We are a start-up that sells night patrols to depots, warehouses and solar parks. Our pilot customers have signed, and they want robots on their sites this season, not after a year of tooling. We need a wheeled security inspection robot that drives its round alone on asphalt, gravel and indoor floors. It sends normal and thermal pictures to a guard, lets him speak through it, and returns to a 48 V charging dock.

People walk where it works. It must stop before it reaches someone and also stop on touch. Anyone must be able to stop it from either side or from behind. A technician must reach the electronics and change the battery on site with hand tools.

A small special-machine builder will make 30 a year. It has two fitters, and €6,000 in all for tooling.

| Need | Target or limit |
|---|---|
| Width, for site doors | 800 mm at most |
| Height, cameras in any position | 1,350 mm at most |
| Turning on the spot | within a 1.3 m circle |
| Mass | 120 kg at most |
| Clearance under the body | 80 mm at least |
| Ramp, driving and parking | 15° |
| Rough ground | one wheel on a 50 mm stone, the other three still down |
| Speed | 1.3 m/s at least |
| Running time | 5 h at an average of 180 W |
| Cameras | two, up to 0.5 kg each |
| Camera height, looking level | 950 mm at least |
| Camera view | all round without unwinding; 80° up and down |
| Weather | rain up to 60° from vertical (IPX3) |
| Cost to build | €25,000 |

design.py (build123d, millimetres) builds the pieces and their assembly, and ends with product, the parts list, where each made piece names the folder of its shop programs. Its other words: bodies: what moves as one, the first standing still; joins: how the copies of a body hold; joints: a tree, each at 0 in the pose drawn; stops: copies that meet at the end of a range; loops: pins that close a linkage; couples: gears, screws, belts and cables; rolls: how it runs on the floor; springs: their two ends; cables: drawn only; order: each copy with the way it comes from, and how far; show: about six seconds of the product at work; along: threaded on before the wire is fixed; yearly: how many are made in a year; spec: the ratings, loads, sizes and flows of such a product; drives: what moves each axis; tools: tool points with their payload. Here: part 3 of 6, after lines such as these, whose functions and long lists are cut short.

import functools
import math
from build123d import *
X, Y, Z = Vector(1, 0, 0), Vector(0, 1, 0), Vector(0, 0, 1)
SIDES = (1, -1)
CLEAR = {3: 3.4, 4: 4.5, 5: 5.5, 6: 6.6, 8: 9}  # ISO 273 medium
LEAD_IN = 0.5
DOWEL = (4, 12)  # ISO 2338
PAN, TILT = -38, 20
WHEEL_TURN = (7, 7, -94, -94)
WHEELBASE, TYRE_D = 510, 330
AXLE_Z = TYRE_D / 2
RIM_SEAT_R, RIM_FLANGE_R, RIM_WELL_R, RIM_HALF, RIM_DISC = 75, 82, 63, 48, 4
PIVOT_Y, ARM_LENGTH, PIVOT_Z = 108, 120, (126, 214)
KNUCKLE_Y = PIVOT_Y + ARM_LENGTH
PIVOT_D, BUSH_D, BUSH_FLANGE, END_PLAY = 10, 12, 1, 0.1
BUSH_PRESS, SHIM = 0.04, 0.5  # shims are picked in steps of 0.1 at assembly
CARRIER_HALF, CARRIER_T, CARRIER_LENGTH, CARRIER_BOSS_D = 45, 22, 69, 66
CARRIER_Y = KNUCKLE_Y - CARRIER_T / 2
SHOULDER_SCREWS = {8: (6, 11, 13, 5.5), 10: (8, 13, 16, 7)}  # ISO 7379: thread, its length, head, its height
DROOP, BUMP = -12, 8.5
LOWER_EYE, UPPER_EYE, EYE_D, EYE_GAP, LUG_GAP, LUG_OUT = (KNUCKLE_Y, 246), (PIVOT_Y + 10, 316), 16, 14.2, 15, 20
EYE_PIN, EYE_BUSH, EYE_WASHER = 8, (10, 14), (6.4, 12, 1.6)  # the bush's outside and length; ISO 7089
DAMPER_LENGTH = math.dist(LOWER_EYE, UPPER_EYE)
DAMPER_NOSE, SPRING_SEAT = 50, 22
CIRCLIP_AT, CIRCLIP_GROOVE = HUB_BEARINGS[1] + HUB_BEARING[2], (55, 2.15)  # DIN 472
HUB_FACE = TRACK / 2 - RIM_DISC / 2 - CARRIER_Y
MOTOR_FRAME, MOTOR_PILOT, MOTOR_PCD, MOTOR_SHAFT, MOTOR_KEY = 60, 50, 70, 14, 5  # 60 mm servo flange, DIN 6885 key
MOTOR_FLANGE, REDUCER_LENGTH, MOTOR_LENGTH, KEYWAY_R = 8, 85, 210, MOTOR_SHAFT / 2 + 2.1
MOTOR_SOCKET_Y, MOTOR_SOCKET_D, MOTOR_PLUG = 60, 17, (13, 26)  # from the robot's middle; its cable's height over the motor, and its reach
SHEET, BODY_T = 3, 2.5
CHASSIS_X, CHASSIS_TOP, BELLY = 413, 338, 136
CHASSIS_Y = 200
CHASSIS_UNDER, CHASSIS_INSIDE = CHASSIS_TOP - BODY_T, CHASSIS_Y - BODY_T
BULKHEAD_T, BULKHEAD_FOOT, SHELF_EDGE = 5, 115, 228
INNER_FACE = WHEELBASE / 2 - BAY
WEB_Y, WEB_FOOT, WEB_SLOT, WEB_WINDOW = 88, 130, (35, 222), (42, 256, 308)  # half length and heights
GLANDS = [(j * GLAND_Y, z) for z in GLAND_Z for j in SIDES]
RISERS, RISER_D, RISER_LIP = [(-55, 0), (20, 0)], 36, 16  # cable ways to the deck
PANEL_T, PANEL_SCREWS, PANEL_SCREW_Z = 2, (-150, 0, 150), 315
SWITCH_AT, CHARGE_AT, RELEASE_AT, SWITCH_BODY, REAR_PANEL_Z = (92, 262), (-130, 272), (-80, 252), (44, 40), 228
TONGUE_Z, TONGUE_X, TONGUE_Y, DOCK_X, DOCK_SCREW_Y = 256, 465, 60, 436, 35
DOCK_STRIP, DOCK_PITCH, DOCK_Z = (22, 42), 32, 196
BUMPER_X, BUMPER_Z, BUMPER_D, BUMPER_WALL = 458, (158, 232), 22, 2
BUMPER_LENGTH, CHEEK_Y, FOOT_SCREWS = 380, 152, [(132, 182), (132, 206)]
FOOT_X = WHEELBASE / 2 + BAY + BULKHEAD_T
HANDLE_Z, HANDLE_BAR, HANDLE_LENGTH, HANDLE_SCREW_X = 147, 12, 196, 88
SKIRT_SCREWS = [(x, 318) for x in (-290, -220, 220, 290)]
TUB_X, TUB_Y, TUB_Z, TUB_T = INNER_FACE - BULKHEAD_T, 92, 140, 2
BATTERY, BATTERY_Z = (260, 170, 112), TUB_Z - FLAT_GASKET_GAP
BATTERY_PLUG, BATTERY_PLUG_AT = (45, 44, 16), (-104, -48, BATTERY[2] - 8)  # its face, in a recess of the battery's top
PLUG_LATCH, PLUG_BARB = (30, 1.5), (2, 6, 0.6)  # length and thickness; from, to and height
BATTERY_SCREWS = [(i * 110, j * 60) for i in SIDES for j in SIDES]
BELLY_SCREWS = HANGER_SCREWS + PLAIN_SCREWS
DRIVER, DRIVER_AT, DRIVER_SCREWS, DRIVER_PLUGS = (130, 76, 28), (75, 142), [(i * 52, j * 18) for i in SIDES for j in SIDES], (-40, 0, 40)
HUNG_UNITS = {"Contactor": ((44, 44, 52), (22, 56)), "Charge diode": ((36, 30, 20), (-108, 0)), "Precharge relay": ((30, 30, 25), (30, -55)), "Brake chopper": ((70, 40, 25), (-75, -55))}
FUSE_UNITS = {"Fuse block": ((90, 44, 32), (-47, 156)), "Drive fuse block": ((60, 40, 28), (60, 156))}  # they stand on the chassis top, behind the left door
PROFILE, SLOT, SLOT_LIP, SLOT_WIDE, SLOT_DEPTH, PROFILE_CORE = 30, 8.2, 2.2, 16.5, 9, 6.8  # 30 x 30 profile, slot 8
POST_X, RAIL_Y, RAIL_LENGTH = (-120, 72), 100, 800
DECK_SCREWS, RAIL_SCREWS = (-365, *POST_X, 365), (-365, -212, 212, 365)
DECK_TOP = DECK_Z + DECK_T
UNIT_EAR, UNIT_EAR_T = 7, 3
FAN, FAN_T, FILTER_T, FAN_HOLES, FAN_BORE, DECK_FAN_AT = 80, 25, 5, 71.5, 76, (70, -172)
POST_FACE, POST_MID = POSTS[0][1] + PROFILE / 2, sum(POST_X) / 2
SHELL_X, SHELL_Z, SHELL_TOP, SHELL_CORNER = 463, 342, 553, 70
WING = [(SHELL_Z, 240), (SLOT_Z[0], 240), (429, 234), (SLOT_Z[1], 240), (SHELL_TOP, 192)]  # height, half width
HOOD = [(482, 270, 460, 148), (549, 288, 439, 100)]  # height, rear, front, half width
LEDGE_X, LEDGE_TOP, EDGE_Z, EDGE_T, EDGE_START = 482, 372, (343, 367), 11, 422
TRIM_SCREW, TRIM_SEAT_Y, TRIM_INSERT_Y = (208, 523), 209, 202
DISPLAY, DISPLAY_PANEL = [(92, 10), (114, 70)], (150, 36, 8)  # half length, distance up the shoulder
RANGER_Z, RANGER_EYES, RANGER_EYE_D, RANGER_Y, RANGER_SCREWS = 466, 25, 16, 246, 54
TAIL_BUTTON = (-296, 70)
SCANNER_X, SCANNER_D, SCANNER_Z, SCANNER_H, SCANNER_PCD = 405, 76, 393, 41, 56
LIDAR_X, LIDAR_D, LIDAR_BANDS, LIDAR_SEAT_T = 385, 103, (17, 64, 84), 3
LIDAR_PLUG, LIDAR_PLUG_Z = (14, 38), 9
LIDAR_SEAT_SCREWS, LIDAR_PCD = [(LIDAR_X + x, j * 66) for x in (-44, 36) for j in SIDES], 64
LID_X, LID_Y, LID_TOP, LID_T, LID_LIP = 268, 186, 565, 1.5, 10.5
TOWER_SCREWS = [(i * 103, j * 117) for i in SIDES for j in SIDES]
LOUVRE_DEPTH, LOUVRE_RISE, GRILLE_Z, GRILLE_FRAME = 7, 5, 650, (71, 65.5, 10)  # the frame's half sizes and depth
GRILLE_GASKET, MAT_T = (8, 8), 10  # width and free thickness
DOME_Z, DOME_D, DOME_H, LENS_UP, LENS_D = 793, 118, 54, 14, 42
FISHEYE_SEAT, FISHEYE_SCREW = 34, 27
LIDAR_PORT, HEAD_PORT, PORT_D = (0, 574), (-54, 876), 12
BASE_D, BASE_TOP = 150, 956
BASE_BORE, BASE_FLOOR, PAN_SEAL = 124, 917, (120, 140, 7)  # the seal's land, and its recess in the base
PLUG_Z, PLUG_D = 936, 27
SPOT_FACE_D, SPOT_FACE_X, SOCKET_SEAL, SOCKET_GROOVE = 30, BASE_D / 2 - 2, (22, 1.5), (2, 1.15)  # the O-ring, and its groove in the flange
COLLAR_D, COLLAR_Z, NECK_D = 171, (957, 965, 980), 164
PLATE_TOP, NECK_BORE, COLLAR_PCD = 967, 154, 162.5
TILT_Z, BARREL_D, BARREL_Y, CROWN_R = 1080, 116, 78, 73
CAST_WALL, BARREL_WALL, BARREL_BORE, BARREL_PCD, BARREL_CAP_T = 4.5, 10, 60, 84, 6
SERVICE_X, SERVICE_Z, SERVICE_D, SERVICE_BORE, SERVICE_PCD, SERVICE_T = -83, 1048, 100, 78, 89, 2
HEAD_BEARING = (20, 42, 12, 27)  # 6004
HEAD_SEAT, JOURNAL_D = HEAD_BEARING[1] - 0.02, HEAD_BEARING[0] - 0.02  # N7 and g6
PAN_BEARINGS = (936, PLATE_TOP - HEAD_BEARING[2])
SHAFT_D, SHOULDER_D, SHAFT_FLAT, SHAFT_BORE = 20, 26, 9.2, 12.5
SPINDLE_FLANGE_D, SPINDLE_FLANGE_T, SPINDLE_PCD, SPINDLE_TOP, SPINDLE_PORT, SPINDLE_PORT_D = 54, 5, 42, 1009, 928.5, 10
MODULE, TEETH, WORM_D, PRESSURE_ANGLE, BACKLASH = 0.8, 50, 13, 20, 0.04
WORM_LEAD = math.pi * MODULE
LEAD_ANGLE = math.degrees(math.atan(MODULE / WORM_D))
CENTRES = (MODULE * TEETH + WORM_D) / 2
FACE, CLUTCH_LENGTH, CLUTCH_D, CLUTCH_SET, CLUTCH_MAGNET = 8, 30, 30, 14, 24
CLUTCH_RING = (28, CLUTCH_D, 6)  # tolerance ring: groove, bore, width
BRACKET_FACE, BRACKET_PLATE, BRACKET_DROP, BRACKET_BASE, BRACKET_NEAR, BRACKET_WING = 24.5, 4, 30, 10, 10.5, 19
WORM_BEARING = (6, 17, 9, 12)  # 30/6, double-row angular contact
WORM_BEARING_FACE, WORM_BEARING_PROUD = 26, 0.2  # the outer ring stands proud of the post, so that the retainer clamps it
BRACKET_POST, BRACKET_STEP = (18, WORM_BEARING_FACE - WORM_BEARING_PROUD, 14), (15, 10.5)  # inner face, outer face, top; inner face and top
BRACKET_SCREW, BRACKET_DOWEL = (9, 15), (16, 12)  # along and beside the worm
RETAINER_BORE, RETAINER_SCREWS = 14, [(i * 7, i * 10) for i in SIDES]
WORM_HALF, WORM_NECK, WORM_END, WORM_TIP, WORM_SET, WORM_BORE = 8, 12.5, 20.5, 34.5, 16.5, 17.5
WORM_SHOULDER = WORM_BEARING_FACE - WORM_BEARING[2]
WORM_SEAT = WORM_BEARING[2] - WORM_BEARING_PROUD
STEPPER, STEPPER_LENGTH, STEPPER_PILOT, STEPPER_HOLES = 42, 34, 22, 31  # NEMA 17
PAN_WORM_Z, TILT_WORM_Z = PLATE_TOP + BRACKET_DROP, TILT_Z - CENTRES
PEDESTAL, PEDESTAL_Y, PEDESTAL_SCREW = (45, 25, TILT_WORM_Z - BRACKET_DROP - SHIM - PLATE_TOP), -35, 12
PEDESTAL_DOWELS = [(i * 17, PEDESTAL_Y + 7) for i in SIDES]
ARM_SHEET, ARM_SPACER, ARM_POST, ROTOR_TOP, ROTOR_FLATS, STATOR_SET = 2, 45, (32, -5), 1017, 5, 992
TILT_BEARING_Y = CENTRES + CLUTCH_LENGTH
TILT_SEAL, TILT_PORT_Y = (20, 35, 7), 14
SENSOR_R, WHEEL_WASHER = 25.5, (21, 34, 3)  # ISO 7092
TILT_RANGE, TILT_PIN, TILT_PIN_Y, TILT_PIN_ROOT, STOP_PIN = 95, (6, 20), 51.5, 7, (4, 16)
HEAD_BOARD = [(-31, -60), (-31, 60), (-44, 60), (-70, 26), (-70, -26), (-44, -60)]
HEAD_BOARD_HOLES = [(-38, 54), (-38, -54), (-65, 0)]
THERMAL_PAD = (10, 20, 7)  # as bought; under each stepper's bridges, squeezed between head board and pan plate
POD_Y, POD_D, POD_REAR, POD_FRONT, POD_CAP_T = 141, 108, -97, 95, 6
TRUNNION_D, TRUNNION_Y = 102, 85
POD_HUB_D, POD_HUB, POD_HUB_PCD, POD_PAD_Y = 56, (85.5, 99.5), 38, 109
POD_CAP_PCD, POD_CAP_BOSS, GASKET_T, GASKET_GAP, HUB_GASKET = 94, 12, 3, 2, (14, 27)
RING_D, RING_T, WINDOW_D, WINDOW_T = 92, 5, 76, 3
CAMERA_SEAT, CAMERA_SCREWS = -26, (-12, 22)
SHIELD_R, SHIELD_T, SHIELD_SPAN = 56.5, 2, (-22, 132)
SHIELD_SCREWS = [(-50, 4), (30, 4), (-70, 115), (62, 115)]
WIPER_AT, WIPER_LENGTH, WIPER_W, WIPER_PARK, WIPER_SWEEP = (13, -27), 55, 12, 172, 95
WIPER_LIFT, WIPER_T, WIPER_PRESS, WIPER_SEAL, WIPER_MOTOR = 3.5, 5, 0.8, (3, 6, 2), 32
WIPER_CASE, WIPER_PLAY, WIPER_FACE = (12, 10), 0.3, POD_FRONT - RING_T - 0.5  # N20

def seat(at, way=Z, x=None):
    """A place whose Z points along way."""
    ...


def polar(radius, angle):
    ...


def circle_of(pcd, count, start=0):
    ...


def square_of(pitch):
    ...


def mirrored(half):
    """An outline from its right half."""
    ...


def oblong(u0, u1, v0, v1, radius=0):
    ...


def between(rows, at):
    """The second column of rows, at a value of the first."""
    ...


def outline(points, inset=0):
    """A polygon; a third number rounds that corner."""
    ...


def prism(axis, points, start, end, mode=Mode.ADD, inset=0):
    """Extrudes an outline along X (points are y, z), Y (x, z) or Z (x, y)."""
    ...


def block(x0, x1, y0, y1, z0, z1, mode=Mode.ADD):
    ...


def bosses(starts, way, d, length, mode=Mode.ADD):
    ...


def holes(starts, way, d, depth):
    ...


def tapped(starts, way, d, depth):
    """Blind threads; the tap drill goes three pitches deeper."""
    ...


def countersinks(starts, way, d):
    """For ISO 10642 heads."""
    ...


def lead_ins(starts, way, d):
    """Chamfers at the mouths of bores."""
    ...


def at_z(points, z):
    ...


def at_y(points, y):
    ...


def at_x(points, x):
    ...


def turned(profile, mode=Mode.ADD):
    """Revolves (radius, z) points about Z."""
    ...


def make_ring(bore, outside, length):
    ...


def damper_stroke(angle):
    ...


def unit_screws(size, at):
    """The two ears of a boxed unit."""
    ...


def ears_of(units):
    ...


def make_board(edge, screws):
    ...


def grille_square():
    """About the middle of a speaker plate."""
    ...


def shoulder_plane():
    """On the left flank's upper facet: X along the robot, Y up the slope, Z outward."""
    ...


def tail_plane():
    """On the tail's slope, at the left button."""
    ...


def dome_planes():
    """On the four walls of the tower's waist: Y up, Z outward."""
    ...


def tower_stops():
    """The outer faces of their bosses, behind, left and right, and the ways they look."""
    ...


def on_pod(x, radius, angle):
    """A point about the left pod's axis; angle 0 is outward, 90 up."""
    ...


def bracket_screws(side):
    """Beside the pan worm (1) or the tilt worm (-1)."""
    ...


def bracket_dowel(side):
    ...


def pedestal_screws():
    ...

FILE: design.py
def make_worm_bracket():
    """X along the worm, toward the motor; the origin is on the worm's axis. It is swung about its dowel to set the pan mesh."""
    half, inside, floor = STEPPER / 2, BRACKET_FACE - BRACKET_PLATE, BRACKET_BASE - BRACKET_DROP
    inner, outer, top = BRACKET_POST
    with BuildPart() as bracket:
        block(-outer, BRACKET_FACE, -BRACKET_NEAR, half, -BRACKET_DROP, floor)
        block(inside, BRACKET_FACE, -BRACKET_WING, half, floor, half)
        block(-outer, -inner, -BRACKET_NEAR, half, floor, top)
        block(-inner, -BRACKET_STEP[0], -BRACKET_NEAR, half, floor, BRACKET_STEP[1])
        holes([(inside, 0, 0)], X, STEPPER_PILOT + 0.2, BRACKET_PLATE)
        holes(at_x(square_of(STEPPER_HOLES), inside), X, CLEAR[3], BRACKET_PLATE)
        holes([(-outer, 0, 0)], X, WORM_BEARING[1], WORM_SEAT)
        lead_ins([(-outer, 0, 0)], X, WORM_BEARING[1])
        holes([(-outer, 0, 0)], X, RETAINER_BORE, outer - BRACKET_STEP[0])
        tapped(at_x(RETAINER_SCREWS, -outer), X, 3, 6)
        holes([(i * BRACKET_SCREW[0], BRACKET_SCREW[1], floor) for i in SIDES], -Z, CLEAR[5], BRACKET_BASE)
        holes([(*BRACKET_DOWEL, floor)], -Z, DOWEL[0], BRACKET_BASE)
    return bracket.part


def make_bearing_retainer():
    u, v = (size + 5 for size in RETAINER_SCREWS[0])
    with BuildPart() as plate:
        prism(Z, oblong(-u, u, -v, v, 5), 0, SHEET)
        holes([(0, 0, 0)], Z, RETAINER_BORE, SHEET)
        holes(at_z(RETAINER_SCREWS, 0), Z, CLEAR[3], SHEET)
    return plate.part


def on_pedestal(points, z):
    return [(x, y - PEDESTAL_Y, z) for x, y in points]


def make_tilt_pedestal():
    length, width, height = PEDESTAL
    with BuildPart() as pedestal:
        block(-length / 2, length / 2, -width / 2, width / 2, 0, height)
        tapped(on_pedestal(pedestal_screws(), 0), Z, 5, 13)
        tapped(on_pedestal(bracket_screws(-1), height), -Z, 5, 12)
        holes(on_pedestal(PEDESTAL_DOWELS, 0), Z, DOWEL[0], DOWEL[1] / 2 + 1)
        holes(on_pedestal([bracket_dowel(-1)], height), -Z, DOWEL[0], DOWEL[1] / 2 + 1)
    return pedestal.part


def make_mesh_shim():
    """Sets the tilt mesh: it is picked in steps of 0.02 from the gauged heights of worm and wheel over the collar's face."""
    length, width, _ = PEDESTAL
    with BuildPart() as shim:
        prism(Z, oblong(-length / 2, length / 2, -width / 2, width / 2, 2), 0, SHIM)
        holes(on_pedestal(bracket_screws(-1), 0), Z, CLEAR[5], SHIM)
        holes(on_pedestal([bracket_dowel(-1)], 0), Z, CLEAR[4], SHIM)
    return shim.part


def worm_profile():
    """From the nut's end to the hub; Z = 0 is the middle of the thread."""
    tip, neck, journal = WORM_D / 2 + MODULE, WORM_D / 2 - 1.5 * MODULE, WORM_BEARING[0] / 2 - 0.005
    return [(journal - LEAD_IN, -WORM_TIP), (journal, LEAD_IN - WORM_TIP), (journal, -WORM_SHOULDER), (4.5, -WORM_SHOULDER), (4.5, -WORM_NECK), (neck, -WORM_NECK), (neck, -WORM_HALF), (tip, 2 - WORM_HALF), (tip, WORM_HALF - 2),
            (neck, WORM_HALF), (neck, WORM_NECK), (tip, WORM_NECK), (tip, WORM_END - LEAD_IN), (tip - LEAD_IN, WORM_END)]


def worm_groove():
    """Radius and width at the root."""
    return WORM_D / 2 - 1.25 * MODULE, round(WORM_LEAD / 2 - 2.5 * MODULE * math.tan(math.radians(PRESSURE_ANGLE)), 2)


def make_worm():
    """Right-handed, one start."""
    root, width = worm_groove()
    flare = 2.2 * math.tan(math.radians(PRESSURE_ANGLE))
    with BuildPart() as groove:
        section = Plane.XZ * outline([(root, -width / 2), (root + 2.2, -width / 2 - flare), (root + 2.2, width / 2 + flare), (root, width / 2)])
        sweep(section, Wire([Edge.make_helix(WORM_LEAD, WORM_LEAD, root)]), is_frenet=True)
    with BuildPart() as worm:
        turned([(0, -WORM_TIP), *worm_profile(), (0, WORM_END)])
        worm.part = worm.part.rotate(Axis.Z, 90)
        for turn in range(-4, 4):
            add(groove.part.moved(Pos(0, 0, turn * WORM_LEAD)), mode=Mode.SUBTRACT)
        holes([(0, 0, WORM_END)], -Z, 5, WORM_BORE)
        holes([(0, 0, WORM_SET)], X, 3, WORM_D)
    return worm.part


def tooth_gap():
    """The involute gap on X, from the root to beyond the rim."""
    pitch, pressure = MODULE * TEETH / 2, math.radians(PRESSURE_ANGLE)
    base, root, beyond = pitch * math.cos(pressure), pitch - 1.25 * MODULE, pitch + 1.5 * MODULE
    involute = lambda a: math.tan(a) - a
    half = lambda r: math.degrees((WORM_LEAD / 2 + BACKLASH) / 2 / pitch - involute(pressure) + involute(math.acos(base / r)))
    left, right = ([polar(r, way * half(r)) for r in (root, pitch, beyond)] for way in SIDES)
    return Face(Wire([Edge.make_three_point_arc(*left), Edge.make_line(left[2], right[2]), Edge.make_three_point_arc(*right[::-1]), Edge.make_line(right[0], left[0])]))


def chamfered_bore(d, start, end):
    return [(d / 2 + LEAD_IN, start), (d / 2, start + LEAD_IN), (d / 2, end - LEAD_IN), (d / 2 + LEAD_IN, end)]


def make_worm_wheel():
    """A stock throated wheel, whose teeth wrap the worm and bear along a line. Each gap is drawn as a ring about the axis of an oversize hob"""
    hob, rim = CENTRES + 3, MODULE * (TEETH / 2 + 1.5)
    with BuildPart() as gap:
        revolve(tooth_gap(), Axis((hob, 0, 0), Y))
    with BuildPart() as wheel:
        turned([(rim, FACE / 2), (rim, -FACE / 2), *chamfered_bore(CLUTCH_D, -FACE / 2, FACE / 2)])
        Torus(hob, hob - MODULE * (TEETH / 2 + 1), mode=Mode.SUBTRACT)
        add([gap.part.rotate(Axis.X, -LEAD_ANGLE).rotate(Axis.Z, 360 * (k + 0.5) / TEETH) for k in range(TEETH)], mode=Mode.SUBTRACT)
    return wheel.part


def clutch_hub_profiles():
    """Outside and bore, from the bearing to the wheel; Z = 0 is the middle of the wheel."""
    r, groove, face = CLUTCH_D / 2, CLUTCH_RING[0] / 2, FACE / 2
    ring = face - CLUTCH_RING[2]
    outside = [(SHOULDER_D / 2, -CLUTCH_LENGTH), (SHOULDER_D / 2, 1 - CLUTCH_LENGTH), (r, 1 - CLUTCH_LENGTH), (r, -face - 3), (r + 1.5, -face - 3), (r + 1.5, -face),
               (r - 0.02, -face), (r - 0.02, ring), (groove, ring), (groove, face - LEAD_IN), (groove - LEAD_IN, face)]
    return outside, chamfered_bore(SHAFT_D, -CLUTCH_LENGTH, face)


def make_clutch_hub():
    """The wheel slips on it at 6 N m, which is 300 N on the teeth and on the worm's bearing; it carries the home magnet, so home stays true."""
    outside, bore = clutch_hub_profiles()
    with BuildPart() as hub:
        turned(outside + bore[::-1])
        holes([(0, 0, -CLUTCH_SET)], X, 5, CLUTCH_D)
        holes([(CLUTCH_D / 2 - 2.2, 0, -CLUTCH_MAGNET)], X, 4.1, 3)
    return hub.part


def make_slip_ring_arm():
    """Its fork takes the rotor by the flats."""
    reach = math.hypot(*ARM_POST)
    with BuildPart() as arm:
        prism(Z, oblong(-6, reach + 6, -6, 6, 2), 0, ARM_SHEET)
        block(-6, 4, -ROTOR_FLATS / 2 - 0.1, ROTOR_FLATS / 2 + 0.1, 0, ARM_SHEET, Mode.SUBTRACT)
        holes([(reach, 0, 0)], Z, CLEAR[4], ARM_SHEET)
    return arm.part


def make_head_board():
    return make_board(HEAD_BOARD, HEAD_BOARD_HOLES)


def make_thermal_pad():
    """Z = 0 is the face that sticks to the board."""
    width, length, thick = THERMAL_PAD
    with BuildPart() as pad:
        block(-width / 2, width / 2, -length / 2, length / 2, -thick, 0)
    return pad.part


def tilt_shaft_profile():
    """Z runs to the left pod. A washer keeps the wheel on its clutch, and a shim behind it takes up the end play."""
    r, end, wheel = JOURNAL_D / 2, POD_HUB[1], FACE / 2 - CENTRES + WHEEL_WASHER[2] + SHIM
    return [(r - LEAD_IN, -end), (r, 1.5 - end), (r, wheel), (SHOULDER_D / 2, wheel), (SHOULDER_D / 2, TILT_BEARING_Y), (r, TILT_BEARING_Y), (r, end - 1.5), (r - LEAD_IN, end)]


def tilt_shaft_flats():
    return [-sum(POD_HUB) / 2, -CENTRES - CLUTCH_SET, sum(POD_HUB) / 2]


def make_tilt_shaft():
    profile = tilt_shaft_profile()
    with BuildPart() as shaft:
        turned([(SHAFT_BORE / 2, profile[0][1]), *profile, (SHAFT_BORE / 2, profile[-1][1])])
        holes([(0, 0, TILT_PORT_Y)], X, PORT_D, SHOULDER_D)
        holes([(0, 0, TILT_PIN_Y)], X, TILT_PIN[0], SHOULDER_D)
        for z in tilt_shaft_flats():
            block(SHAFT_FLAT, SHAFT_D, -SHAFT_D, SHAFT_D, z - 5, z + 5, Mode.SUBTRACT)
    return shaft.part


def bearing_cap_profiles():
    """Outside and bore, from the spigot outward; Z = 0 is the housing's face."""
    inner, spigot, seat_r, seal = TILT_BEARING_Y - BARREL_Y, BARREL_BORE / 2 - 0.03, HEAD_SEAT / 2, TILT_SEAL[1] / 2
    shoulder, seal_floor = inner + HEAD_BEARING[2], BARREL_CAP_T - TILT_SEAL[2]
    outside = [(spigot - LEAD_IN, inner), (spigot, inner + LEAD_IN), (spigot, 0), (BARREL_D / 2, 0), (BARREL_D / 2, 1.5), (TRUNNION_D / 2 + 1, BARREL_CAP_T)]
    bore = [(seat_r + LEAD_IN, inner), (seat_r, inner + LEAD_IN), (seat_r, shoulder), (15, shoulder), (15, seal_floor), (seal, seal_floor), (seal, BARREL_CAP_T - LEAD_IN), (seal + LEAD_IN, BARREL_CAP_T)]
    return outside, bore


def stop_pins():
    """In the left cap, where the shaft's pin meets them."""
    return [polar(SENSOR_R, -way * (TILT_RANGE + math.degrees(math.asin((TILT_PIN[0] + STOP_PIN[0]) / 2 / SENSOR_R)))) for way in SIDES]


def make_bearing_cap():
    outside, bore = bearing_cap_profiles()
    screws = circle_of(BARREL_PCD, 4, 45)
    with BuildPart() as cap:
        turned(outside + bore[::-1])
        holes(at_z(screws, 0), Z, CLEAR[4], BARREL_CAP_T)
        countersinks(at_z(screws, BARREL_CAP_T), -Z, 4)
        tapped([(SENSOR_R, 0, outside[0][1])], Z, 3, 7)
        holes(at_z(stop_pins(), outside[0][1]), Z, STOP_PIN[0], STOP_PIN[1] / 2 + 1)
    return cap.part


def pod_hub_profiles():
    length, r, bore = POD_HUB[1] - POD_HUB[0], POD_HUB_D / 2, SHAFT_D / 2
    return [(r, 0), (r, length - 1), (r - 1, length)], [(bore + LEAD_IN, 0), (bore, LEAD_IN), (bore, length)]


def make_pod_hub():
    outside, bore = pod_hub_profiles()
    length, screws = outside[-1][1], at_z(circle_of(POD_HUB_PCD, 3, 60), 0)
    with BuildPart() as hub:
        turned(outside + bore[::-1])
        holes(screws, Z, CLEAR[4], length)
        holes(screws, Z, 8, 4.5)
        holes([(0, 0, length / 2)], X, 5, POD_HUB_D)
    return hub.part


# ---------------------------------------------------------------- standard parts

def hexagon(across_flats):
    return circle_of(across_flats / math.cos(math.radians(30)), 6)


def make_screw(name):
    """By its standard and size; the shank points to -Z from the face that bears."""
    kind, size = name.split()
    d, length = map(float, size.lstrip("M").split("x"))
    r = d / 2
    if kind == "ISO4762":
        across = {3: 5.5, 4: 7, 5: 8.5, 6: 10, 8: 13}[d]
        head = [(r, 0), (across / 2, 0), (across / 2, 0.9 * d), (across / 2 - 0.1 * d, d)]
    elif kind == "ISO7380":
        across = {3: 5.7, 4: 7.6, 5: 9.5, 6: 10.5}[d]
        head = [(r, 0), (across / 2, 0), (across / 2, 0.08 * d), (0.4 * across, 0.35 * d), (0.22 * across, 0.55 * d)]
    elif kind == "ISO10642":
        head = [(r, -0.62 * d), (1.12 * d, 0)]
    elif kind == "TAPPING":
        head = [(r, 0), (2.75, 0), (2.75, 1.3), (1.8, 2.4)]
    else:
        head = [(r, 0)]
    with BuildPart() as screw:
        turned([(0, -length), (0.77 * r, -length), (r, 0.12 * d - length), *head, (0, head[-1][1])])
        prism(Z, hexagon(0.6 * d if kind != "ISO4026" else r), head[-1][1] - 0.35 * d, head[-1][1], Mode.SUBTRACT)
    return screw.part


def make_shoulder_screw(d, shoulder):
    """ISO 7379."""
    m, length, head, height = SHOULDER_SCREWS[d]
    tip, r = -shoulder - length, d / 2 - 0.01
    with BuildPart() as screw:
        turned([(0, tip), (m / 2 - 0.7, tip), (m / 2, tip + 0.7), (m / 2, -shoulder), (r, -shoulder), (r, 0), (head / 2, 0), (head / 2, height - 0.7), (head / 2 - 0.7, height), (0, height)])
        prism(Z, hexagon(d / 2), 3, height, Mode.SUBTRACT)
    return screw.part


def make_nut(d, across_flats, height):
    with BuildPart() as nut:
        prism(Z, hexagon(across_flats), 0, height)
        holes([(0, 0, 0)], Z, d, height)
    return nut.part


def make_dowel(d, length):
    """ISO 2338."""
    with BuildPart() as pin:
        bosses([(0, 0, 0)], Z, d, length)
        chamfer(pin.edges().filter_by(GeomType.CIRCLE), d / 10)
    return pin.part


def make_locknut(d, outside, face, height):
    """DIN 981."""
    with BuildPart() as nut:
        turned([(d / 2, 0), (face / 2, 0), (outside / 2, 1.7), (outside / 2, height), (d / 2, height)])
        with PolarLocations(outside / 2, 4):
            Box(4, 4, 3 * height, mode=Mode.SUBTRACT)
    return nut.part


def make_flanged(bore, d, length, flange_d, flange_t):
    """A bush, grommet, insert or clinch nut: the flange stands on Z = 0, the shank points down."""
    with BuildPart() as part:
        turned([(bore / 2, -length), (d / 2, -length), (d / 2, 0), *([(flange_d / 2, 0), (flange_d / 2, flange_t)] if flange_t else []), (bore / 2, flange_t)])
    return part.part


def make_grommet(bore, hole, length, flange_d, flange_t):
    """Squeezed in its hole; the second lip is left off"""
    return make_flanged(bore, hole + 0.4, length, flange_d, flange_t)


def make_riser_sleeve():
    """Closes the cable way between chassis top and deck, is squeezed between them, and stands well above the deck."""
    bore, neck, body, top = RISER_D / 2 - 2.5, RISER_D / 2 + 0.2, RISER_D / 2 + 3, PROFILE + 0.5
    with BuildPart() as sleeve:
        turned([(bore, -6), (neck, -6), (neck, 0), (body, 0), (body, 2), (neck, 3), (neck, top - 3), (body, top - 2), (body, top), (neck, top), (neck, top + RISER_LIP), (bore, top + RISER_LIP)])
    return sleeve.part


def make_bush(length):
    bore, outside, end = PIVOT_D / 2 + 0.03, (BUSH_D + BUSH_PRESS) / 2, BUSH_FLANGE - length
    with BuildPart() as bush:
        turned([(bore, end), (outside - LEAD_IN, end), (outside, end + LEAD_IN), (outside, 0), (9, 0), (9, BUSH_FLANGE - LEAD_IN), (9 - LEAD_IN, BUSH_FLANGE), (bore, BUSH_FLANGE)])
    return bush.part


def make_plug():
    """Its ribs are drawn as a plain shank"""
    return make_flanged(0, BUMPER_D - 2 * BUMPER_WALL + 0.08, 12, BUMPER_D, 4)


def make_inner_ring(size):
    return make_ring(size[0], size[3], size[2])


def make_outer_ring(size):
    return make_ring(size[3] + 0.5, size[1], size[2])


def make_lip_seal(bore, outside, width):
    """DIN 3760, as it is before fitting: the lip is under the shaft's size and the rim over the seat's."""
    lip, rim, relief = bore / 2 - 0.04 * width, outside / 2 + 0.1, bore / 2 + 0.15 * width
    with BuildPart() as seal:
        turned([(lip, 0.15 * width), (relief, 0), (rim, 0), (rim, width), (relief, width), (lip, 0.3 * width)])
    return seal.part


def make_v_ring():
    """Drawn free: it is stretched over its land and turns with it; the thin lip presses lightly on the face at Z = 0."""
    r, top = 0.98 * PAN_SEAL[0] / 2, COLLAR_Z[0] - BASE_TOP + PAN_SEAL[2]
    with BuildPart() as ring:
        turned([(r, top), (r, 2.2), (r + 1.5, 1.6), (r + 6.2, -0.4), (r + 6.7, 0.4), (r + 2.2, 2.8), (r + 4, 3.6), (r + 4, top)])
    return ring.part


def make_circlip():
    with BuildPart() as clip:
        turned(oblong(23.5, CIRCLIP_GROOVE[0] / 2, 0, 2))
        block(0, 30, -5, 5, 0, 2, Mode.SUBTRACT)
    return clip.part


def make_slot_nut():
    """Z = 0 is the profile's face; X runs along the slot."""
    with BuildPart() as nut:
        prism(X, mirrored([(4.3, -7.8), (7.8, -4.3), (7.8, -SLOT_LIP), (3.9, -SLOT_LIP), (3.9, -0.7)]), -9, 9)
        with Locations((6, 0, 2 - SLOT_DEPTH)):
            Sphere(2)  # the sprung ball that keeps it where it is put
        holes([(0, 0, 0)], -Z, 6, SLOT_DEPTH)
    return nut.part


def make_cable_clamp():
    """Z = 0 is the profile's face; X runs along the slot, Y along the cable."""
    with BuildPart() as clamp:
        prism(X, mirrored([(4.3, -5), (6, -SLOT_LIP), (SLOT / 2, -SLOT_LIP), (SLOT / 2, 0), (10, 0), (10, 12)]), -6, 6)
        holes([(0, -10, 6)], Y, 8, 20)
    return clamp.part

def make_gland():
    """Its sealing insert, picked for the cables, is left off"""
    with BuildPart() as gland:
        turned([(6.5, -8), (10, -8), (10, 0), (11.5, 0), (11.5, 19), (8.5, 24), (6.5, 24)])
        prism(Z, hexagon(24), 0, 4)
        holes([(0, 0, 0)], Z, 13, 4)
    return gland.part


def make_vent_plug():
    with BuildPart() as plug:
        turned([(6.5, -8), (10, -8), (10, 0), (11, 0), (11, 9, 2), (0, 9), (0, 6), (6.5, 6)])
        prism(Z, hexagon(24), 0, 4)
        holes([(0, 0, 0)], Z, 13, 4)
    return plug.part


def make_fan_filter():
    """Its mat is left off"""
    with BuildPart() as frame:
        prism(Z, oblong(-FAN / 2, FAN / 2, -FAN / 2, FAN / 2, 4), 0, FILTER_T)
        holes([(0, 0, 0)], Z, FAN_BORE, FILTER_T)
        with Locations((0, 0, 1)), PolarLocations(0, 3):
            Box(FAN_BORE + 2, 2, 2)
        holes(at_z(square_of(FAN_HOLES), 0), Z, CLEAR[4], FILTER_T)
    return frame.part


def make_filter_mat():
    with BuildPart() as mat:
        prism(Z, grille_square(), 0, MAT_T)
    return mat.part


def make_o_ring(bore, cord):
    with BuildPart() as ring:
        Torus((bore + cord) / 2, cord / 2)
    return ring.part


# ---------------------------------------------------------------- bought units; most of their sockets and terminals are left off

def make_gearmotor():
    """Planetary reducer, servo motor, brake and encoder in line; Y up, Z toward the wheel."""
    half, socket = MOTOR_FRAME / 2, MOTOR_SOCKET_Y - CARRIER_Y
    octagon = circle_of(MOTOR_FRAME / math.cos(math.radians(22.5)), 8, 22.5)
    with BuildPart() as motor:
        prism(Z, oblong(-half, half, -half, half, 3), -MOTOR_FLANGE, 0)
        turned([(0, 3), (MOTOR_PILOT / 2 - 0.02, 3), (MOTOR_PILOT / 2 - 0.02, 0), (half - 1, 0), (half - 1, 18 - MOTOR_LENGTH), (25, 18 - MOTOR_LENGTH), (25, -MOTOR_LENGTH, 3), (0, -MOTOR_LENGTH)])
        prism(Z, octagon, -REDUCER_LENGTH, 14 - REDUCER_LENGTH)
        prism(Z, octagon, 52 - MOTOR_LENGTH, -REDUCER_LENGTH - 2)
        block(-11, 11, 20, half, socket - 11, socket + 11)
        bosses([(0, half, socket)], Y, MOTOR_SOCKET_D, 7)
        holes(at_z(circle_of(MOTOR_PCD, 4, 45), 0), -Z, CLEAR[5], MOTOR_FLANGE)
        holes([(0, 0, 3)], -Z, MOTOR_SHAFT + 0.05, 8)
        holes([(0, 0, -4.95)], -Z, 40.2, 15.1)
    return motor.part


def make_gearmotor_shaft():
    """With the last planet carrier."""
    with BuildPart() as shaft:
        turned([(0, -20), (20, -20), (20, -5), (MOTOR_SHAFT / 2 - 0.01, -5), (MOTOR_SHAFT / 2 - 0.01, 32.5), (MOTOR_SHAFT / 2 - 0.5, 33), (0, 33)])
        block(0, MOTOR_SHAFT / 2 + 2, 0.01 - MOTOR_KEY / 2, MOTOR_KEY / 2 - 0.01, 9, 31)
    return shaft.part


def make_motor_plug():
    """Stands on Z = 0; its nut clamps the cable's jacket, which leaves along +X."""
    height, reach = MOTOR_PLUG
    with BuildPart() as plug:
        turned([(0, 0), (11, 0), (11, height + 9, 5), (0, height + 9)])
        bosses([(0, 0, height)], X, 16, reach)
        prism(X, [(u, v + height) for u, v in hexagon(18)], reach - 10, reach - 3)
        holes([(0, 0, 0)], Z, MOTOR_SOCKET_D, 8)
    return plug.part


def damper_eye(z):
    """Passes through the M24 rings, whose threads are 22.4 across their crests."""
    half, r = EYE_GAP / 2 - 0.1, EYE_D / 2
    revolve(Plane.XY.offset(z) * outline(mirrored([(half, 0), (half, r - LEAD_IN), (half - LEAD_IN, r)])), Axis((0, 0, z), X))


def make_damper_tube():
    """Z runs from the lower eye to the upper."""
    with BuildPart() as tube:
        turned([(4.03, DAMPER_NOSE), (12, DAMPER_NOSE), (12, DAMPER_LENGTH - 13), (6, DAMPER_LENGTH - 13), (6, DAMPER_LENGTH - 5), (0, DAMPER_LENGTH - 5), (0, DAMPER_LENGTH - 18), (10, DAMPER_LENGTH - 18), (10, DAMPER_NOSE + 6), (4.03, DAMPER_NOSE + 6)])
        damper_eye(DAMPER_LENGTH)
        holes([(-EYE_GAP, 0, DAMPER_LENGTH)], X, EYE_BUSH[0], 2 * EYE_GAP)
    return tube.part


def make_damper_rod():
    """With spring seat, buffer and piston."""
    buffer, piston = DAMPER_NOSE + damper_stroke(BUMP), DAMPER_NOSE + 6 + damper_stroke(DROOP)
    with BuildPart() as rod:
        turned([(0, 5), (6, 5), (6, SPRING_SEAT - 4), (19, SPRING_SEAT - 4), (19, SPRING_SEAT), (13.7, SPRING_SEAT), (13.7, SPRING_SEAT + 4), (10, SPRING_SEAT + 4), (10, buffer), (4, buffer), (4, piston), (9.97, piston), (9.97, piston + 12), (0, piston + 12)])
        damper_eye(0)
        holes([(-EYE_GAP, 0, 0)], X, EYE_BUSH[0], 2 * EYE_GAP)
    return rod.part


def make_panel_device(d, behind, front):
    """A switch, button or socket for a round panel hole; front is its outline outside the panel."""
    with BuildPart() as device:
        turned([(0, -behind), (d / 2 - 0.6, -behind), (d / 2 - 0.6, -14), (d / 2, -14), (d / 2, 0), *front, (0, front[-1][1])])
    return device.part


def make_push_button():
    return make_panel_device(16, 26, [(9.5, 0), (9, 3), (6, 3), (6, 5)])


def make_main_switch():
    """Z = 0 is the panel's outer face."""
    d, depth = SWITCH_BODY
    with BuildPart() as switch:
        bosses([(0, 0, -PANEL_T)], -Z, d, depth)
        turned([(0, -PANEL_T), (11, -PANEL_T), (11, 12), (7, 12), (7, 16), (0, 16)])
        prism(Y, oblong(-10, 10, 15, 30, 4), -2.5, 2.5)
    return switch.part


def make_handle_grip():
    half = HANDLE_BAR / 2
    with BuildPart() as grip:
        turned(oblong(0, 11, -55, 55))
        block(-half, half, -half, half, -55, 55, Mode.SUBTRACT)
    return grip.part


def make_dock_contacts():
    """Hangs from Z = 0; three upright strips face +X between the bumper's tubes, and meet the dock's pins at any ride height."""
    (width, height), middle = DOCK_STRIP, DOCK_Z - TONGUE_Z
    with BuildPart() as dock:
        prism(Y, oblong(-10, 9, middle - height / 2 - 3, 0, 3), -48, 48)
        with Locations(*[(9, k * DOCK_PITCH, middle) for k in (-1, 0, 1)]):
            Box(2, width, height)
        holes([(0, j * DOCK_SCREW_Y, 0) for j in SIDES], -Z, 5, 11)
    return dock.part


def make_battery():
    """Its socket is shrouded, and low enough to pass under the motors."""
    length, width, height = BATTERY
    (_, across, thick), (x, y, z) = BATTERY_PLUG, BATTERY_PLUG_AT
    with BuildPart() as battery:
        prism(Z, oblong(-length / 2, length / 2, -width / 2, width / 2, 8), 0, height)
        block(x, 0, y - across / 2 - 10, y + across / 2 + 10, z, height, Mode.SUBTRACT)
        block(x - 22, x + 10, y - across / 2 - 2, y + across / 2 + 2, z, z + thick + 2)
        block(x, x + 10, y - across / 2, y + across / 2, z, z + thick, Mode.SUBTRACT)
        block(x, x + PLUG_BARB[1] + 0.2, y, y + across / 2 + 2, z + 3, z + thick - 3, Mode.SUBTRACT)
        holes(at_z(BATTERY_SCREWS, 0), Z, 6, 12)
    return battery.part


def make_block_plug(size):
    """From its face along +X."""
    length, width, height = size
    with BuildPart() as plug:
        block(0, length, -width / 2, width / 2, 0, height)
    return plug.part


def make_battery_plug():
    """Its latch hooks into a window of the shroud, and lets go under a thumb."""
    (_, width, height), (length, t), (tip, hook, barb) = BATTERY_PLUG, PLUG_LATCH, PLUG_BARB
    side = width / 2
    with BuildPart() as plug:
        add(make_block_plug(BATTERY_PLUG))
        block(0, length, side - 2 * t, side - t, 0, height, Mode.SUBTRACT)
        prism(Z, [(tip, side), (hook, side), (hook, side + barb)], 4, height - 4)
    return plug.part


def make_servo_driver():
    """Lies on its base, with its plugs on top."""
    length, width, height = DRIVER
    with BuildPart() as driver:
        block(-length / 2, length / 2, -width / 2, width / 2, 0, height)
        with Locations(*[(x, 0, height + 4) for x in DRIVER_PLUGS]):
            Box(24, 48, 8)
        holes(at_z(DRIVER_SCREWS, 0), Z, 4, 8)
    return driver.part


def make_unit(size, fins=0):
    """A boxed unit with two ears."""
    length, width, height = size
    with BuildPart() as unit:
        prism(Z, oblong(-length / 2, length / 2, -width / 2, width / 2, 3), 0, height)
        prism(Z, oblong(-length / 2 - 2 * UNIT_EAR, length / 2 + 2 * UNIT_EAR, -10, 10, 3), 0, UNIT_EAR_T)
        if fins:
            with Locations((0.35 * length, 0, height)), GridLocations(0, (width - 8) / fins, 1, fins):
                Box(length, (width - 8) / fins / 2, 12, mode=Mode.SUBTRACT)
        holes(at_z(unit_screws(size, (0, 0)), 0), Z, CLEAR[4], UNIT_EAR_T)
    return unit.part


def make_antenna():
    with BuildPart() as antenna:
        turned([(0, -6), (3, -6), (3, 0), (10, 0), (10, 12), (6.5, 18), (5, 105), (0, 105)])
    return antenna.part


def make_preload_ring():
    with BuildPart() as ring:
        turned([(12, -4), (13.7, -4), (13.7, 0), (19, 0), (19, 7), (12, 7)])
        with PolarLocations(19, 6):
            Box(3, 4, 20, mode=Mode.SUBTRACT)
    return ring.part


def make_satellite_antenna():
    with BuildPart() as antenna:
        turned([(0, -9), (6, -9), (6, 0), (20, 0), (19, 12, 7), (0, 12)])
    return antenna.part


def make_fan():
    with BuildPart() as fan:
        prism(Z, oblong(-FAN / 2, FAN / 2, -FAN / 2, FAN / 2, 4), 0, FAN_T)
        holes([(0, 0, 0)], Z, FAN_BORE, FAN_T)
        bosses([(0, 0, 0)], Z, 32, FAN_T - 2)
        with Locations((0, 0, 1.5)), PolarLocations(27, 4, 45):
            Box(26, 3, 3)
        with Locations((0, 0, 13)), PolarLocations(25, 7):
            Box(22, 18, 1.2, rotation=(40, 0, 0))
        holes(at_z(square_of(FAN_HOLES), 0), Z, CLEAR[4], FAN_T)
    return fan.part


def make_speaker():
    with BuildPart() as speaker:
        prism(Z, oblong(-FAN / 2, FAN / 2, -FAN / 2, FAN / 2, 4), 0, 3)
        turned([(0, -40), (25, -40), (25, -20), (36, -4), (36, 0), (0, 0)])
        turned([(0, -9), (6, -9), (10, -12), (33, 3), (0, 3)], Mode.SUBTRACT)
        holes(at_z(square_of(FAN_HOLES), 0), Z, CLEAR[4], 3)
    return speaker.part


def make_scanner():
    r = SCANNER_D / 2
    with BuildPart() as scanner:
        turned([(0, 0), (r, 0), (r, 15), (r - 2, 15), (r - 2, SCANNER_H, 3), (0, SCANNER_H)])
        holes(at_z(circle_of(SCANNER_PCD, 3), 0), Z, 3, 7)
    return scanner.part


def make_lidar_base():
    with BuildPart() as base:
        bosses([(0, 0, 0)], Z, LIDAR_D, LIDAR_BANDS[0])
        bosses([(0, 0, LIDAR_PLUG_Z)], -X, 12, LIDAR_D / 2 + 8)
        holes(at_z(circle_of(LIDAR_PCD, 3), 0), Z, 4, 8)
    return base.part


def make_lidar_plug():
    d, length = LIDAR_PLUG
    with BuildPart() as plug:
        turned([(6, 0), (d / 2 + 0.5, 0), (d / 2 + 0.5, 10), (d / 2, 10), (d / 2, length - 10), (d / 2 - 2, length), (0, length), (0, 7.5), (6, 7.5)])
    return plug.part


def make_disc(d, height, edge=0):
    with BuildPart() as disc:
        turned([(0, 0), (d / 2, 0), (d / 2, height, edge), (0, height)])
    return disc.part


def make_safety_edge():
    corner = between([(SHELL_X - SHELL_CORNER, WING[0][1]), (SHELL_X, WING[0][1] - SHELL_CORNER)], LEDGE_X)
    start = corner + LEDGE_X - EDGE_START
    slant, mitre = polar(EDGE_T, 45)[0], EDGE_T * math.tan(math.radians(22.5))
    half = [(LEDGE_X, corner), (EDGE_START, start), (EDGE_START + slant, start + slant), (LEDGE_X + EDGE_T, corner + mitre, 12)]
    with BuildPart() as edge:
        prism(Z, [*half, *((p[0], -p[1], *p[2:]) for p in reversed(half))], *EDGE_Z)
    return edge.part


def make_display_panel():
    length, height, depth = DISPLAY_PANEL
    with BuildPart() as panel:
        block(-length / 2, length / 2, -height / 2, height / 2, -depth, 0)
    return panel.part


def make_ranger():
    with BuildPart() as ranger:
        prism(Z, oblong(-RANGER_SCREWS / 2 - 4, RANGER_SCREWS / 2 + 4, -10, 10, 2), -2, 0)
        bosses([(i * RANGER_EYES / 2, 0, 0) for i in SIDES], Z, RANGER_EYE_D, 11.5)
        holes([(i * RANGER_EYES / 2, 0, 10) for i in SIDES], Z, RANGER_EYE_D - 4, 2)
        holes([(i * RANGER_SCREWS / 2, 0, 0) for i in SIDES], -Z, 3.2, 2)
    return ranger.part


def make_fisheye():
    r = LENS_D / 2
    with BuildPart() as camera:
        turned([(0, -20), (17, -20), (17, 0), (r, 0), (r, 24), (r - 4, 30), (r - 9, 33), (6, 34.5), (0, 34.5)])
        prism(Z, oblong(-FISHEYE_SCREW - 5, FISHEYE_SCREW + 5, -22, 22, 8), -2, 0)
        holes([(i * FISHEYE_SCREW, 0, 0) for i in SIDES], -Z, 3.2, 2)
    return camera.part


def make_head_plug():
    """Z from the socket's flange."""
    r = PLUG_D / 2
    with BuildPart() as plug:
        turned([(10, 0), (r, 0), (r, 16), (r - 1, 17), (r - 1, 42), (r - 3, 46), (0, 46), (0, 12), (10, 12)])
    return plug.part


def make_plug_boot():
    with BuildPart() as boot:
        turned([(0, 0), (10.5, 0), (12, 10), (12, 30), (7, 48), (0, 48)])
    return boot.part


def make_head_socket():
    (width, depth), middle = SOCKET_GROOVE, sum(SOCKET_SEAL) / 2
    with BuildPart() as socket:
        turned([(0, -10), (10, -10), (10, 0), (PLUG_D / 2, 0), (PLUG_D / 2, 3), (10, 3), (10, 13), (0, 13)])
        turned(oblong(middle - width / 2, middle + width / 2, 0, depth), Mode.SUBTRACT)
    return socket.part


def make_stepper():
    """NEMA 17; Z = 0 is its face."""
    half = STEPPER / 2
    with BuildPart() as motor:
        prism(Z, mirrored([(half - 4, -half), (half, 4 - half), (half, half - 4), (half - 4, half)]), -STEPPER_LENGTH, 0)
        bosses([(0, 0, 0)], Z, STEPPER_PILOT, 2)
        holes([(0, 0, 2)], -Z, 5.04, 22)
        holes(at_z(square_of(STEPPER_HOLES), 0), -Z, 3, 4.5)
    return motor.part


def make_flat_shaft(d, inside, flat_from, length):
    """A motor's shaft, with its flat on +X."""
    with BuildPart() as shaft:
        bosses([(0, 0, -inside)], Z, d, inside + length)
        block(d / 2 - 0.5, d, -d, d, flat_from, length, Mode.SUBTRACT)
    return shaft.part


def make_wiper_motor():
    u, v = (size / 2 for size in WIPER_CASE)
    with BuildPart() as motor:
        prism(Z, oblong(-u, u, -v, v), -WIPER_MOTOR, 0)
        holes([(0, 0, 0)], -Z, 3.04, 8)
    return motor.part


def make_wiper_blade():
    """Hangs from the arm on a spring strip; its lip is drawn free, into the glass."""
    with BuildPart() as blade:
        prism(X, mirrored([(0.25, -WIPER_LIFT - WIPER_PRESS), (1, -1.2), (2.5, -1.2), (2.5, 0)]), 8, WIPER_LENGTH - 4)
    return blade.part


def make_home_sensor():
    """Looks along +X."""
    with BuildPart() as sensor:
        prism(Z, oblong(-3.5, 9, -4, 4, 2), 0, 9)
        holes([(0, 0, 0)], Z, CLEAR[3], 9)
    return sensor.part


def make_slip_ring():
    with BuildPart() as capsule:
        turned([(0, -24), (6.2, -24), (6.2, 0), (8, 0), (8, 1.5), (3.55, 1.5), (3.55, -12), (0, -12)])
    return capsule.part


def make_slip_ring_rotor():
    length = ROTOR_TOP - SPINDLE_TOP + 12
    with BuildPart() as rotor:
        bosses([(0, 0, 0)], Z, 7, length)
        for side in SIDES:
            block(-4, 4, side * ROTOR_FLATS / 2, side * 4, length - 6, length, Mode.SUBTRACT)
    return rotor.part


def make_camera(width, rear, front, lens_d, lens_z):
    """About the pod's axis; its socket is in its back."""
    with BuildPart() as camera:
        prism(X, oblong(-width / 2, width / 2, CAMERA_SEAT, 28, 4), rear, front)
        bosses([(front, 0, lens_z)], X, lens_d, POD_FRONT - 10 - front)
        holes([(x, 0, CAMERA_SEAT) for x in CAMERA_SCREWS], Z, 3, 6)
    return camera.part


def make_zoom_window():
    with BuildPart() as glass:
        bosses([(0, 0, 0)], Z, WINDOW_D, WINDOW_T)
        holes([(*WIPER_AT, 0)], Z, WIPER_SEAL[1], WINDOW_T)
    return glass.part


# ---------------------------------------------------------------- where each copy sits

def seats(points, way=Z, x=None):
    return [seat(point, way, x) for point in points]


def within(frames, *places):
    return [frame * place for frame in frames for place in places]


def spot(place, point=(0, 0, 0)):
    return (place * Pos(*point)).position


def heading(place, way=Z):
    return spot(place, way) - spot(place)


HERE, ABOUT = Location(), Rot(0, 0, 180)
BOTH = (HERE, ABOUT)
CORNER_NAMES = ("front left", "front right", "rear left", "rear right")
CORNER_SIGNS = [(i, j) for i in SIDES for j in SIDES]
CORNERS = [Pos(i * WHEELBASE / 2, 0, 0) * (HERE if j > 0 else ABOUT) for i, j in CORNER_SIGNS]
CARRIERS = within(CORNERS, seat((0, CARRIER_Y, AXLE_Z), Y, -X))
HUBS = [carrier * Rot(0, 0, 180 * (j > 0) - j * turn) for carrier, turn, (i, j) in zip(CARRIERS, WHEEL_TURN, CORNER_SIGNS)]
WHEELS = within(HUBS, Pos(0, 0, HUB_FACE + RIM_DISC / 2))
DAMPERS = within(CORNERS, seat((0, *LOWER_EYE), Vector(0, *UPPER_EYE) - Vector(0, *LOWER_EYE), X))
OUTER_PIVOTS = [(Vector(0, KNUCKLE_Y, z), side * X) for z in PIVOT_Z for side in SIDES]
INNER_PIVOTS = [(Vector(0, PIVOT_Y, z), side * X) for z in PIVOT_Z for side in SIDES]
EYES = [(Vector(i * WHEELBASE / 2, j * UPPER_EYE[0], UPPER_EYE[1]), i * X) for i, j in CORNER_SIGNS]
LUG_FACE = LUG_GAP / 2 + BULKHEAD_T
EYE_ENDS = [end for carrier, (at, way) in zip(CARRIERS, EYES) for end in (carrier * seat((-LUG_OUT, LOWER_EYE[1] - AXLE_Z, CARRIER_T / 2), -X), seat(at - way * LUG_FACE, -way))]
PANEL_FACE = CHASSIS_X + PANEL_T
REAR_DEVICES = seats(at_x([SWITCH_AT, CHARGE_AT, RELEASE_AT], -PANEL_FACE), -X)
BUTTONS = [tail_plane().location, Pos(0, -2 * TAIL_BUTTON[1], 0) * tail_plane().location, *(seat(at, out) for at, out in tower_stops())]
SPEAKER_PLATES = [seat((POST_MID, j * POST_FACE, GRILLE_Z), j * Y, X) for j in (-1, 1)]
FANS = [Pos(*DECK_FAN_AT, DECK_TOP + FILTER_T), SPEAKER_PLATES[1] * Rot(180, 0, 0)]
DOMES = [wall.location for wall in dome_planes()]
SHOULDERS = within(BOTH, shoulder_plane().location)
RANGERS = within(BOTH, seat((0, RANGER_Y, RANGER_Z), Y, X))
LIDAR = Pos(LIDAR_X, 0, HOOD[1][0] + LIDAR_SEAT_T)
HUNG = Pos(0, 0, CHASSIS_UNDER)
TRIM_FIXINGS = [(i * TRIM_SCREW[0], TRIM_SCREW[1]) for i in SIDES]
RAIL_FIXINGS, DECK_FIXINGS = ([(x, j * RAIL_Y) for j in SIDES for x in row] for row in (RAIL_SCREWS, DECK_SCREWS))
HEAD = Rot(0, 0, PAN)
PODS = HEAD * Pos(0, 0, TILT_Z) * Rot(0, -TILT, 0)
DRIVES = [HEAD * Pos(0, CENTRES, PAN_WORM_Z), HEAD * Pos(0, -CENTRES, TILT_WORM_Z) * ABOUT]
WORMS = [DRIVES[0] * seat((0, 0, 0), X, Y) * Rot(0, 0, -TEETH * PAN), DRIVES[1] * seat((0, 0, 0), X, Z) * Rot(0, 0, TEETH * TILT)]
WORM_WHEELS = [Pos(0, 0, PAN_WORM_Z) * ABOUT, PODS * seat((0, -CENTRES, 0), Y, -Z)]
BARREL_CAPS = [HEAD * seat((0, j * BARREL_Y, TILT_Z), j * Y, -Z) for j in SIDES]
HEAD_BEARINGS = [*(HEAD * Pos(0, 0, z) for z in PAN_BEARINGS), *within(BARREL_CAPS, Pos(0, 0, TILT_BEARING_Y - BARREL_Y))]
HOME_SENSORS = [HEAD * Pos(-SENSOR_R, 0, PLATE_TOP), BARREL_CAPS[1] * seat((SENSOR_R, 0, TILT_BEARING_Y - BARREL_Y), -Z, -X)]
POD_AXES = [PODS * Pos(0, j * POD_Y, 0) for j in SIDES]
POD_HUBS = [PODS * seat((0, j * POD_HUB[0], 0), j * Y, -Z) for j in SIDES]
POD_CAPS = within(POD_AXES, seat((POD_REAR - GASKET_GAP, 0, 0), -X, -Y))
WINDOWS = within(POD_AXES, seat((POD_FRONT - WINDOW_T, 0, 0), X, Y))
WIPER = POD_AXES[1] * seat((POD_FRONT, *WIPER_AT), X, Y)
WIPER_ARM = WIPER * Rot(0, 0, WIPER_PARK) * Pos(0, 0, WIPER_LIFT)
RETAINERS = within(DRIVES, seat((-WORM_BEARING_FACE - SHEET, 0, 0), X, Y))
SOCKET = seat((SPOT_FACE_X, 0, PLUG_Z), X)
SERVICE = HEAD * seat((SERVICE_X, 0, SERVICE_Z), -X, Y)
RING_ARM = HEAD * Rot(0, 0, math.degrees(math.atan2(ARM_POST[1], ARM_POST[0])))


def shield_screws(side):
    ends = [(on_pod(x, SHIELD_R + SHIELD_T, a), on_pod(x, 0, a)) for x, a in SHIELD_SCREWS]
    return [PODS * seat((p.X, side * p.Y, p.Z), (0, side * (p.Y - q.Y), p.Z)) for p, q in ends]


PLACES = {
    # Chassis
    "Chassis body": [HERE],
    "Inner bulkhead": within(BOTH, Pos(INNER_FACE - BULKHEAD_T, 0, 0)),
    "Outer bulkhead": within(BOTH, Pos(FOOT_X - BULKHEAD_T, 0, 0)),
    "Bay web": within(CORNERS, Pos(0, WEB_Y, 0)),
    "Damper lug": within(CORNERS, Pos(LUG_GAP / 2, *UPPER_EYE), Pos(-LUG_FACE, *UPPER_EYE)),
    "Cable gland": seats(at_x(GLANDS[:4], INNER_FACE), X) + seats(at_x(GLANDS, -INNER_FACE), -X),
    "Vent plug": seats(at_x(GLANDS[4:], INNER_FACE), X),
    "Riser sleeve": seats(at_z(RISERS, CHASSIS_TOP)),
    "Front panel": [Pos(CHASSIS_X, 0, 0)],
    "Rear panel": [ABOUT * Pos(CHASSIS_X, 0, 0)],
    "Clinch nut M5": within(BOTH, *seats([(CHASSIS_X - BODY_T, y, PANEL_SCREW_Z) for y in PANEL_SCREWS], -X)) + seats(at_z(BELLY_SCREWS, TUB_Z + BODY_T)),
    "Clinch nut M4": seats(at_z(ears_of(HUNG_UNITS), CHASSIS_TOP)) + seats(at_z(ears_of(FUSE_UNITS), CHASSIS_UNDER), -Z) + seats(at_z(TOWER_SCREWS, LID_TOP - LID_T), -Z),
    "Panel screw": within(BOTH, *seats([(PANEL_FACE, y, PANEL_SCREW_Z) for y in PANEL_SCREWS], X)),
    "Dock contacts": [Pos(DOCK_X, 0, TONGUE_Z)],
    "Dock screw": seats([(DOCK_X, j * DOCK_SCREW_Y, TONGUE_Z + PANEL_T) for j in SIDES]),
    "Main switch": REAR_DEVICES[:1],
    "Charge socket": REAR_DEVICES[1:2],
    "Release switch": REAR_DEVICES[2:],
    "Panel nut": [REAR_DEVICES[0], *within(REAR_DEVICES[1:], seat((0, 0, -PANEL_T), -Z))],
    "Bumper foot": within(BOTH, Pos(FOOT_X, 0, 0), Pos(FOOT_X + BULKHEAD_T, 0, 0) * ABOUT),
    "Front cheek": [Pos(0, j * CHEEK_Y, 0) for j in SIDES],
    "Rear cheek": [ABOUT * Pos(0, j * CHEEK_Y, 0) for j in SIDES],
    "Bumper tube": within(BOTH, *seats([(BUMPER_X, -BUMPER_LENGTH / 2, z) for z in BUMPER_Z], Y)),
    "Tube plug": within(BOTH, *(seat((BUMPER_X, j * BUMPER_LENGTH / 2, z), j * Y) for j in SIDES for z in BUMPER_Z)),
    "Bumper screw": within(BOTH, *seats([(FOOT_X + BULKHEAD_T, j * y, z) for j in SIDES for y, z in FOOT_SCREWS], X)),
    "Handle bar": within(BOTH, Pos(0, CHASSIS_INSIDE - HANDLE_BAR / 2, HANDLE_Z)),
    "Handle grip": within(BOTH, seat((0, CHASSIS_INSIDE - HANDLE_BAR / 2, HANDLE_Z), X, Y)),
    "Handle screw": within(BOTH, *seats([(i * HANDLE_SCREW_X, CHASSIS_Y, HANDLE_Z) for i in SIDES], Y)),
    "Skirt": within(BOTH, Pos(0, CHASSIS_Y, 0)),
    "Skirt window": within(BOTH, Pos(0, CHASSIS_Y, 0)),
    "Skirt screw": within(BOTH, *seats(at_y(SKIRT_SCREWS, CHASSIS_Y + SHEET), Y)),
    "Side cover": within(BOTH, Pos(0, CHASSIS_Y, 0)),
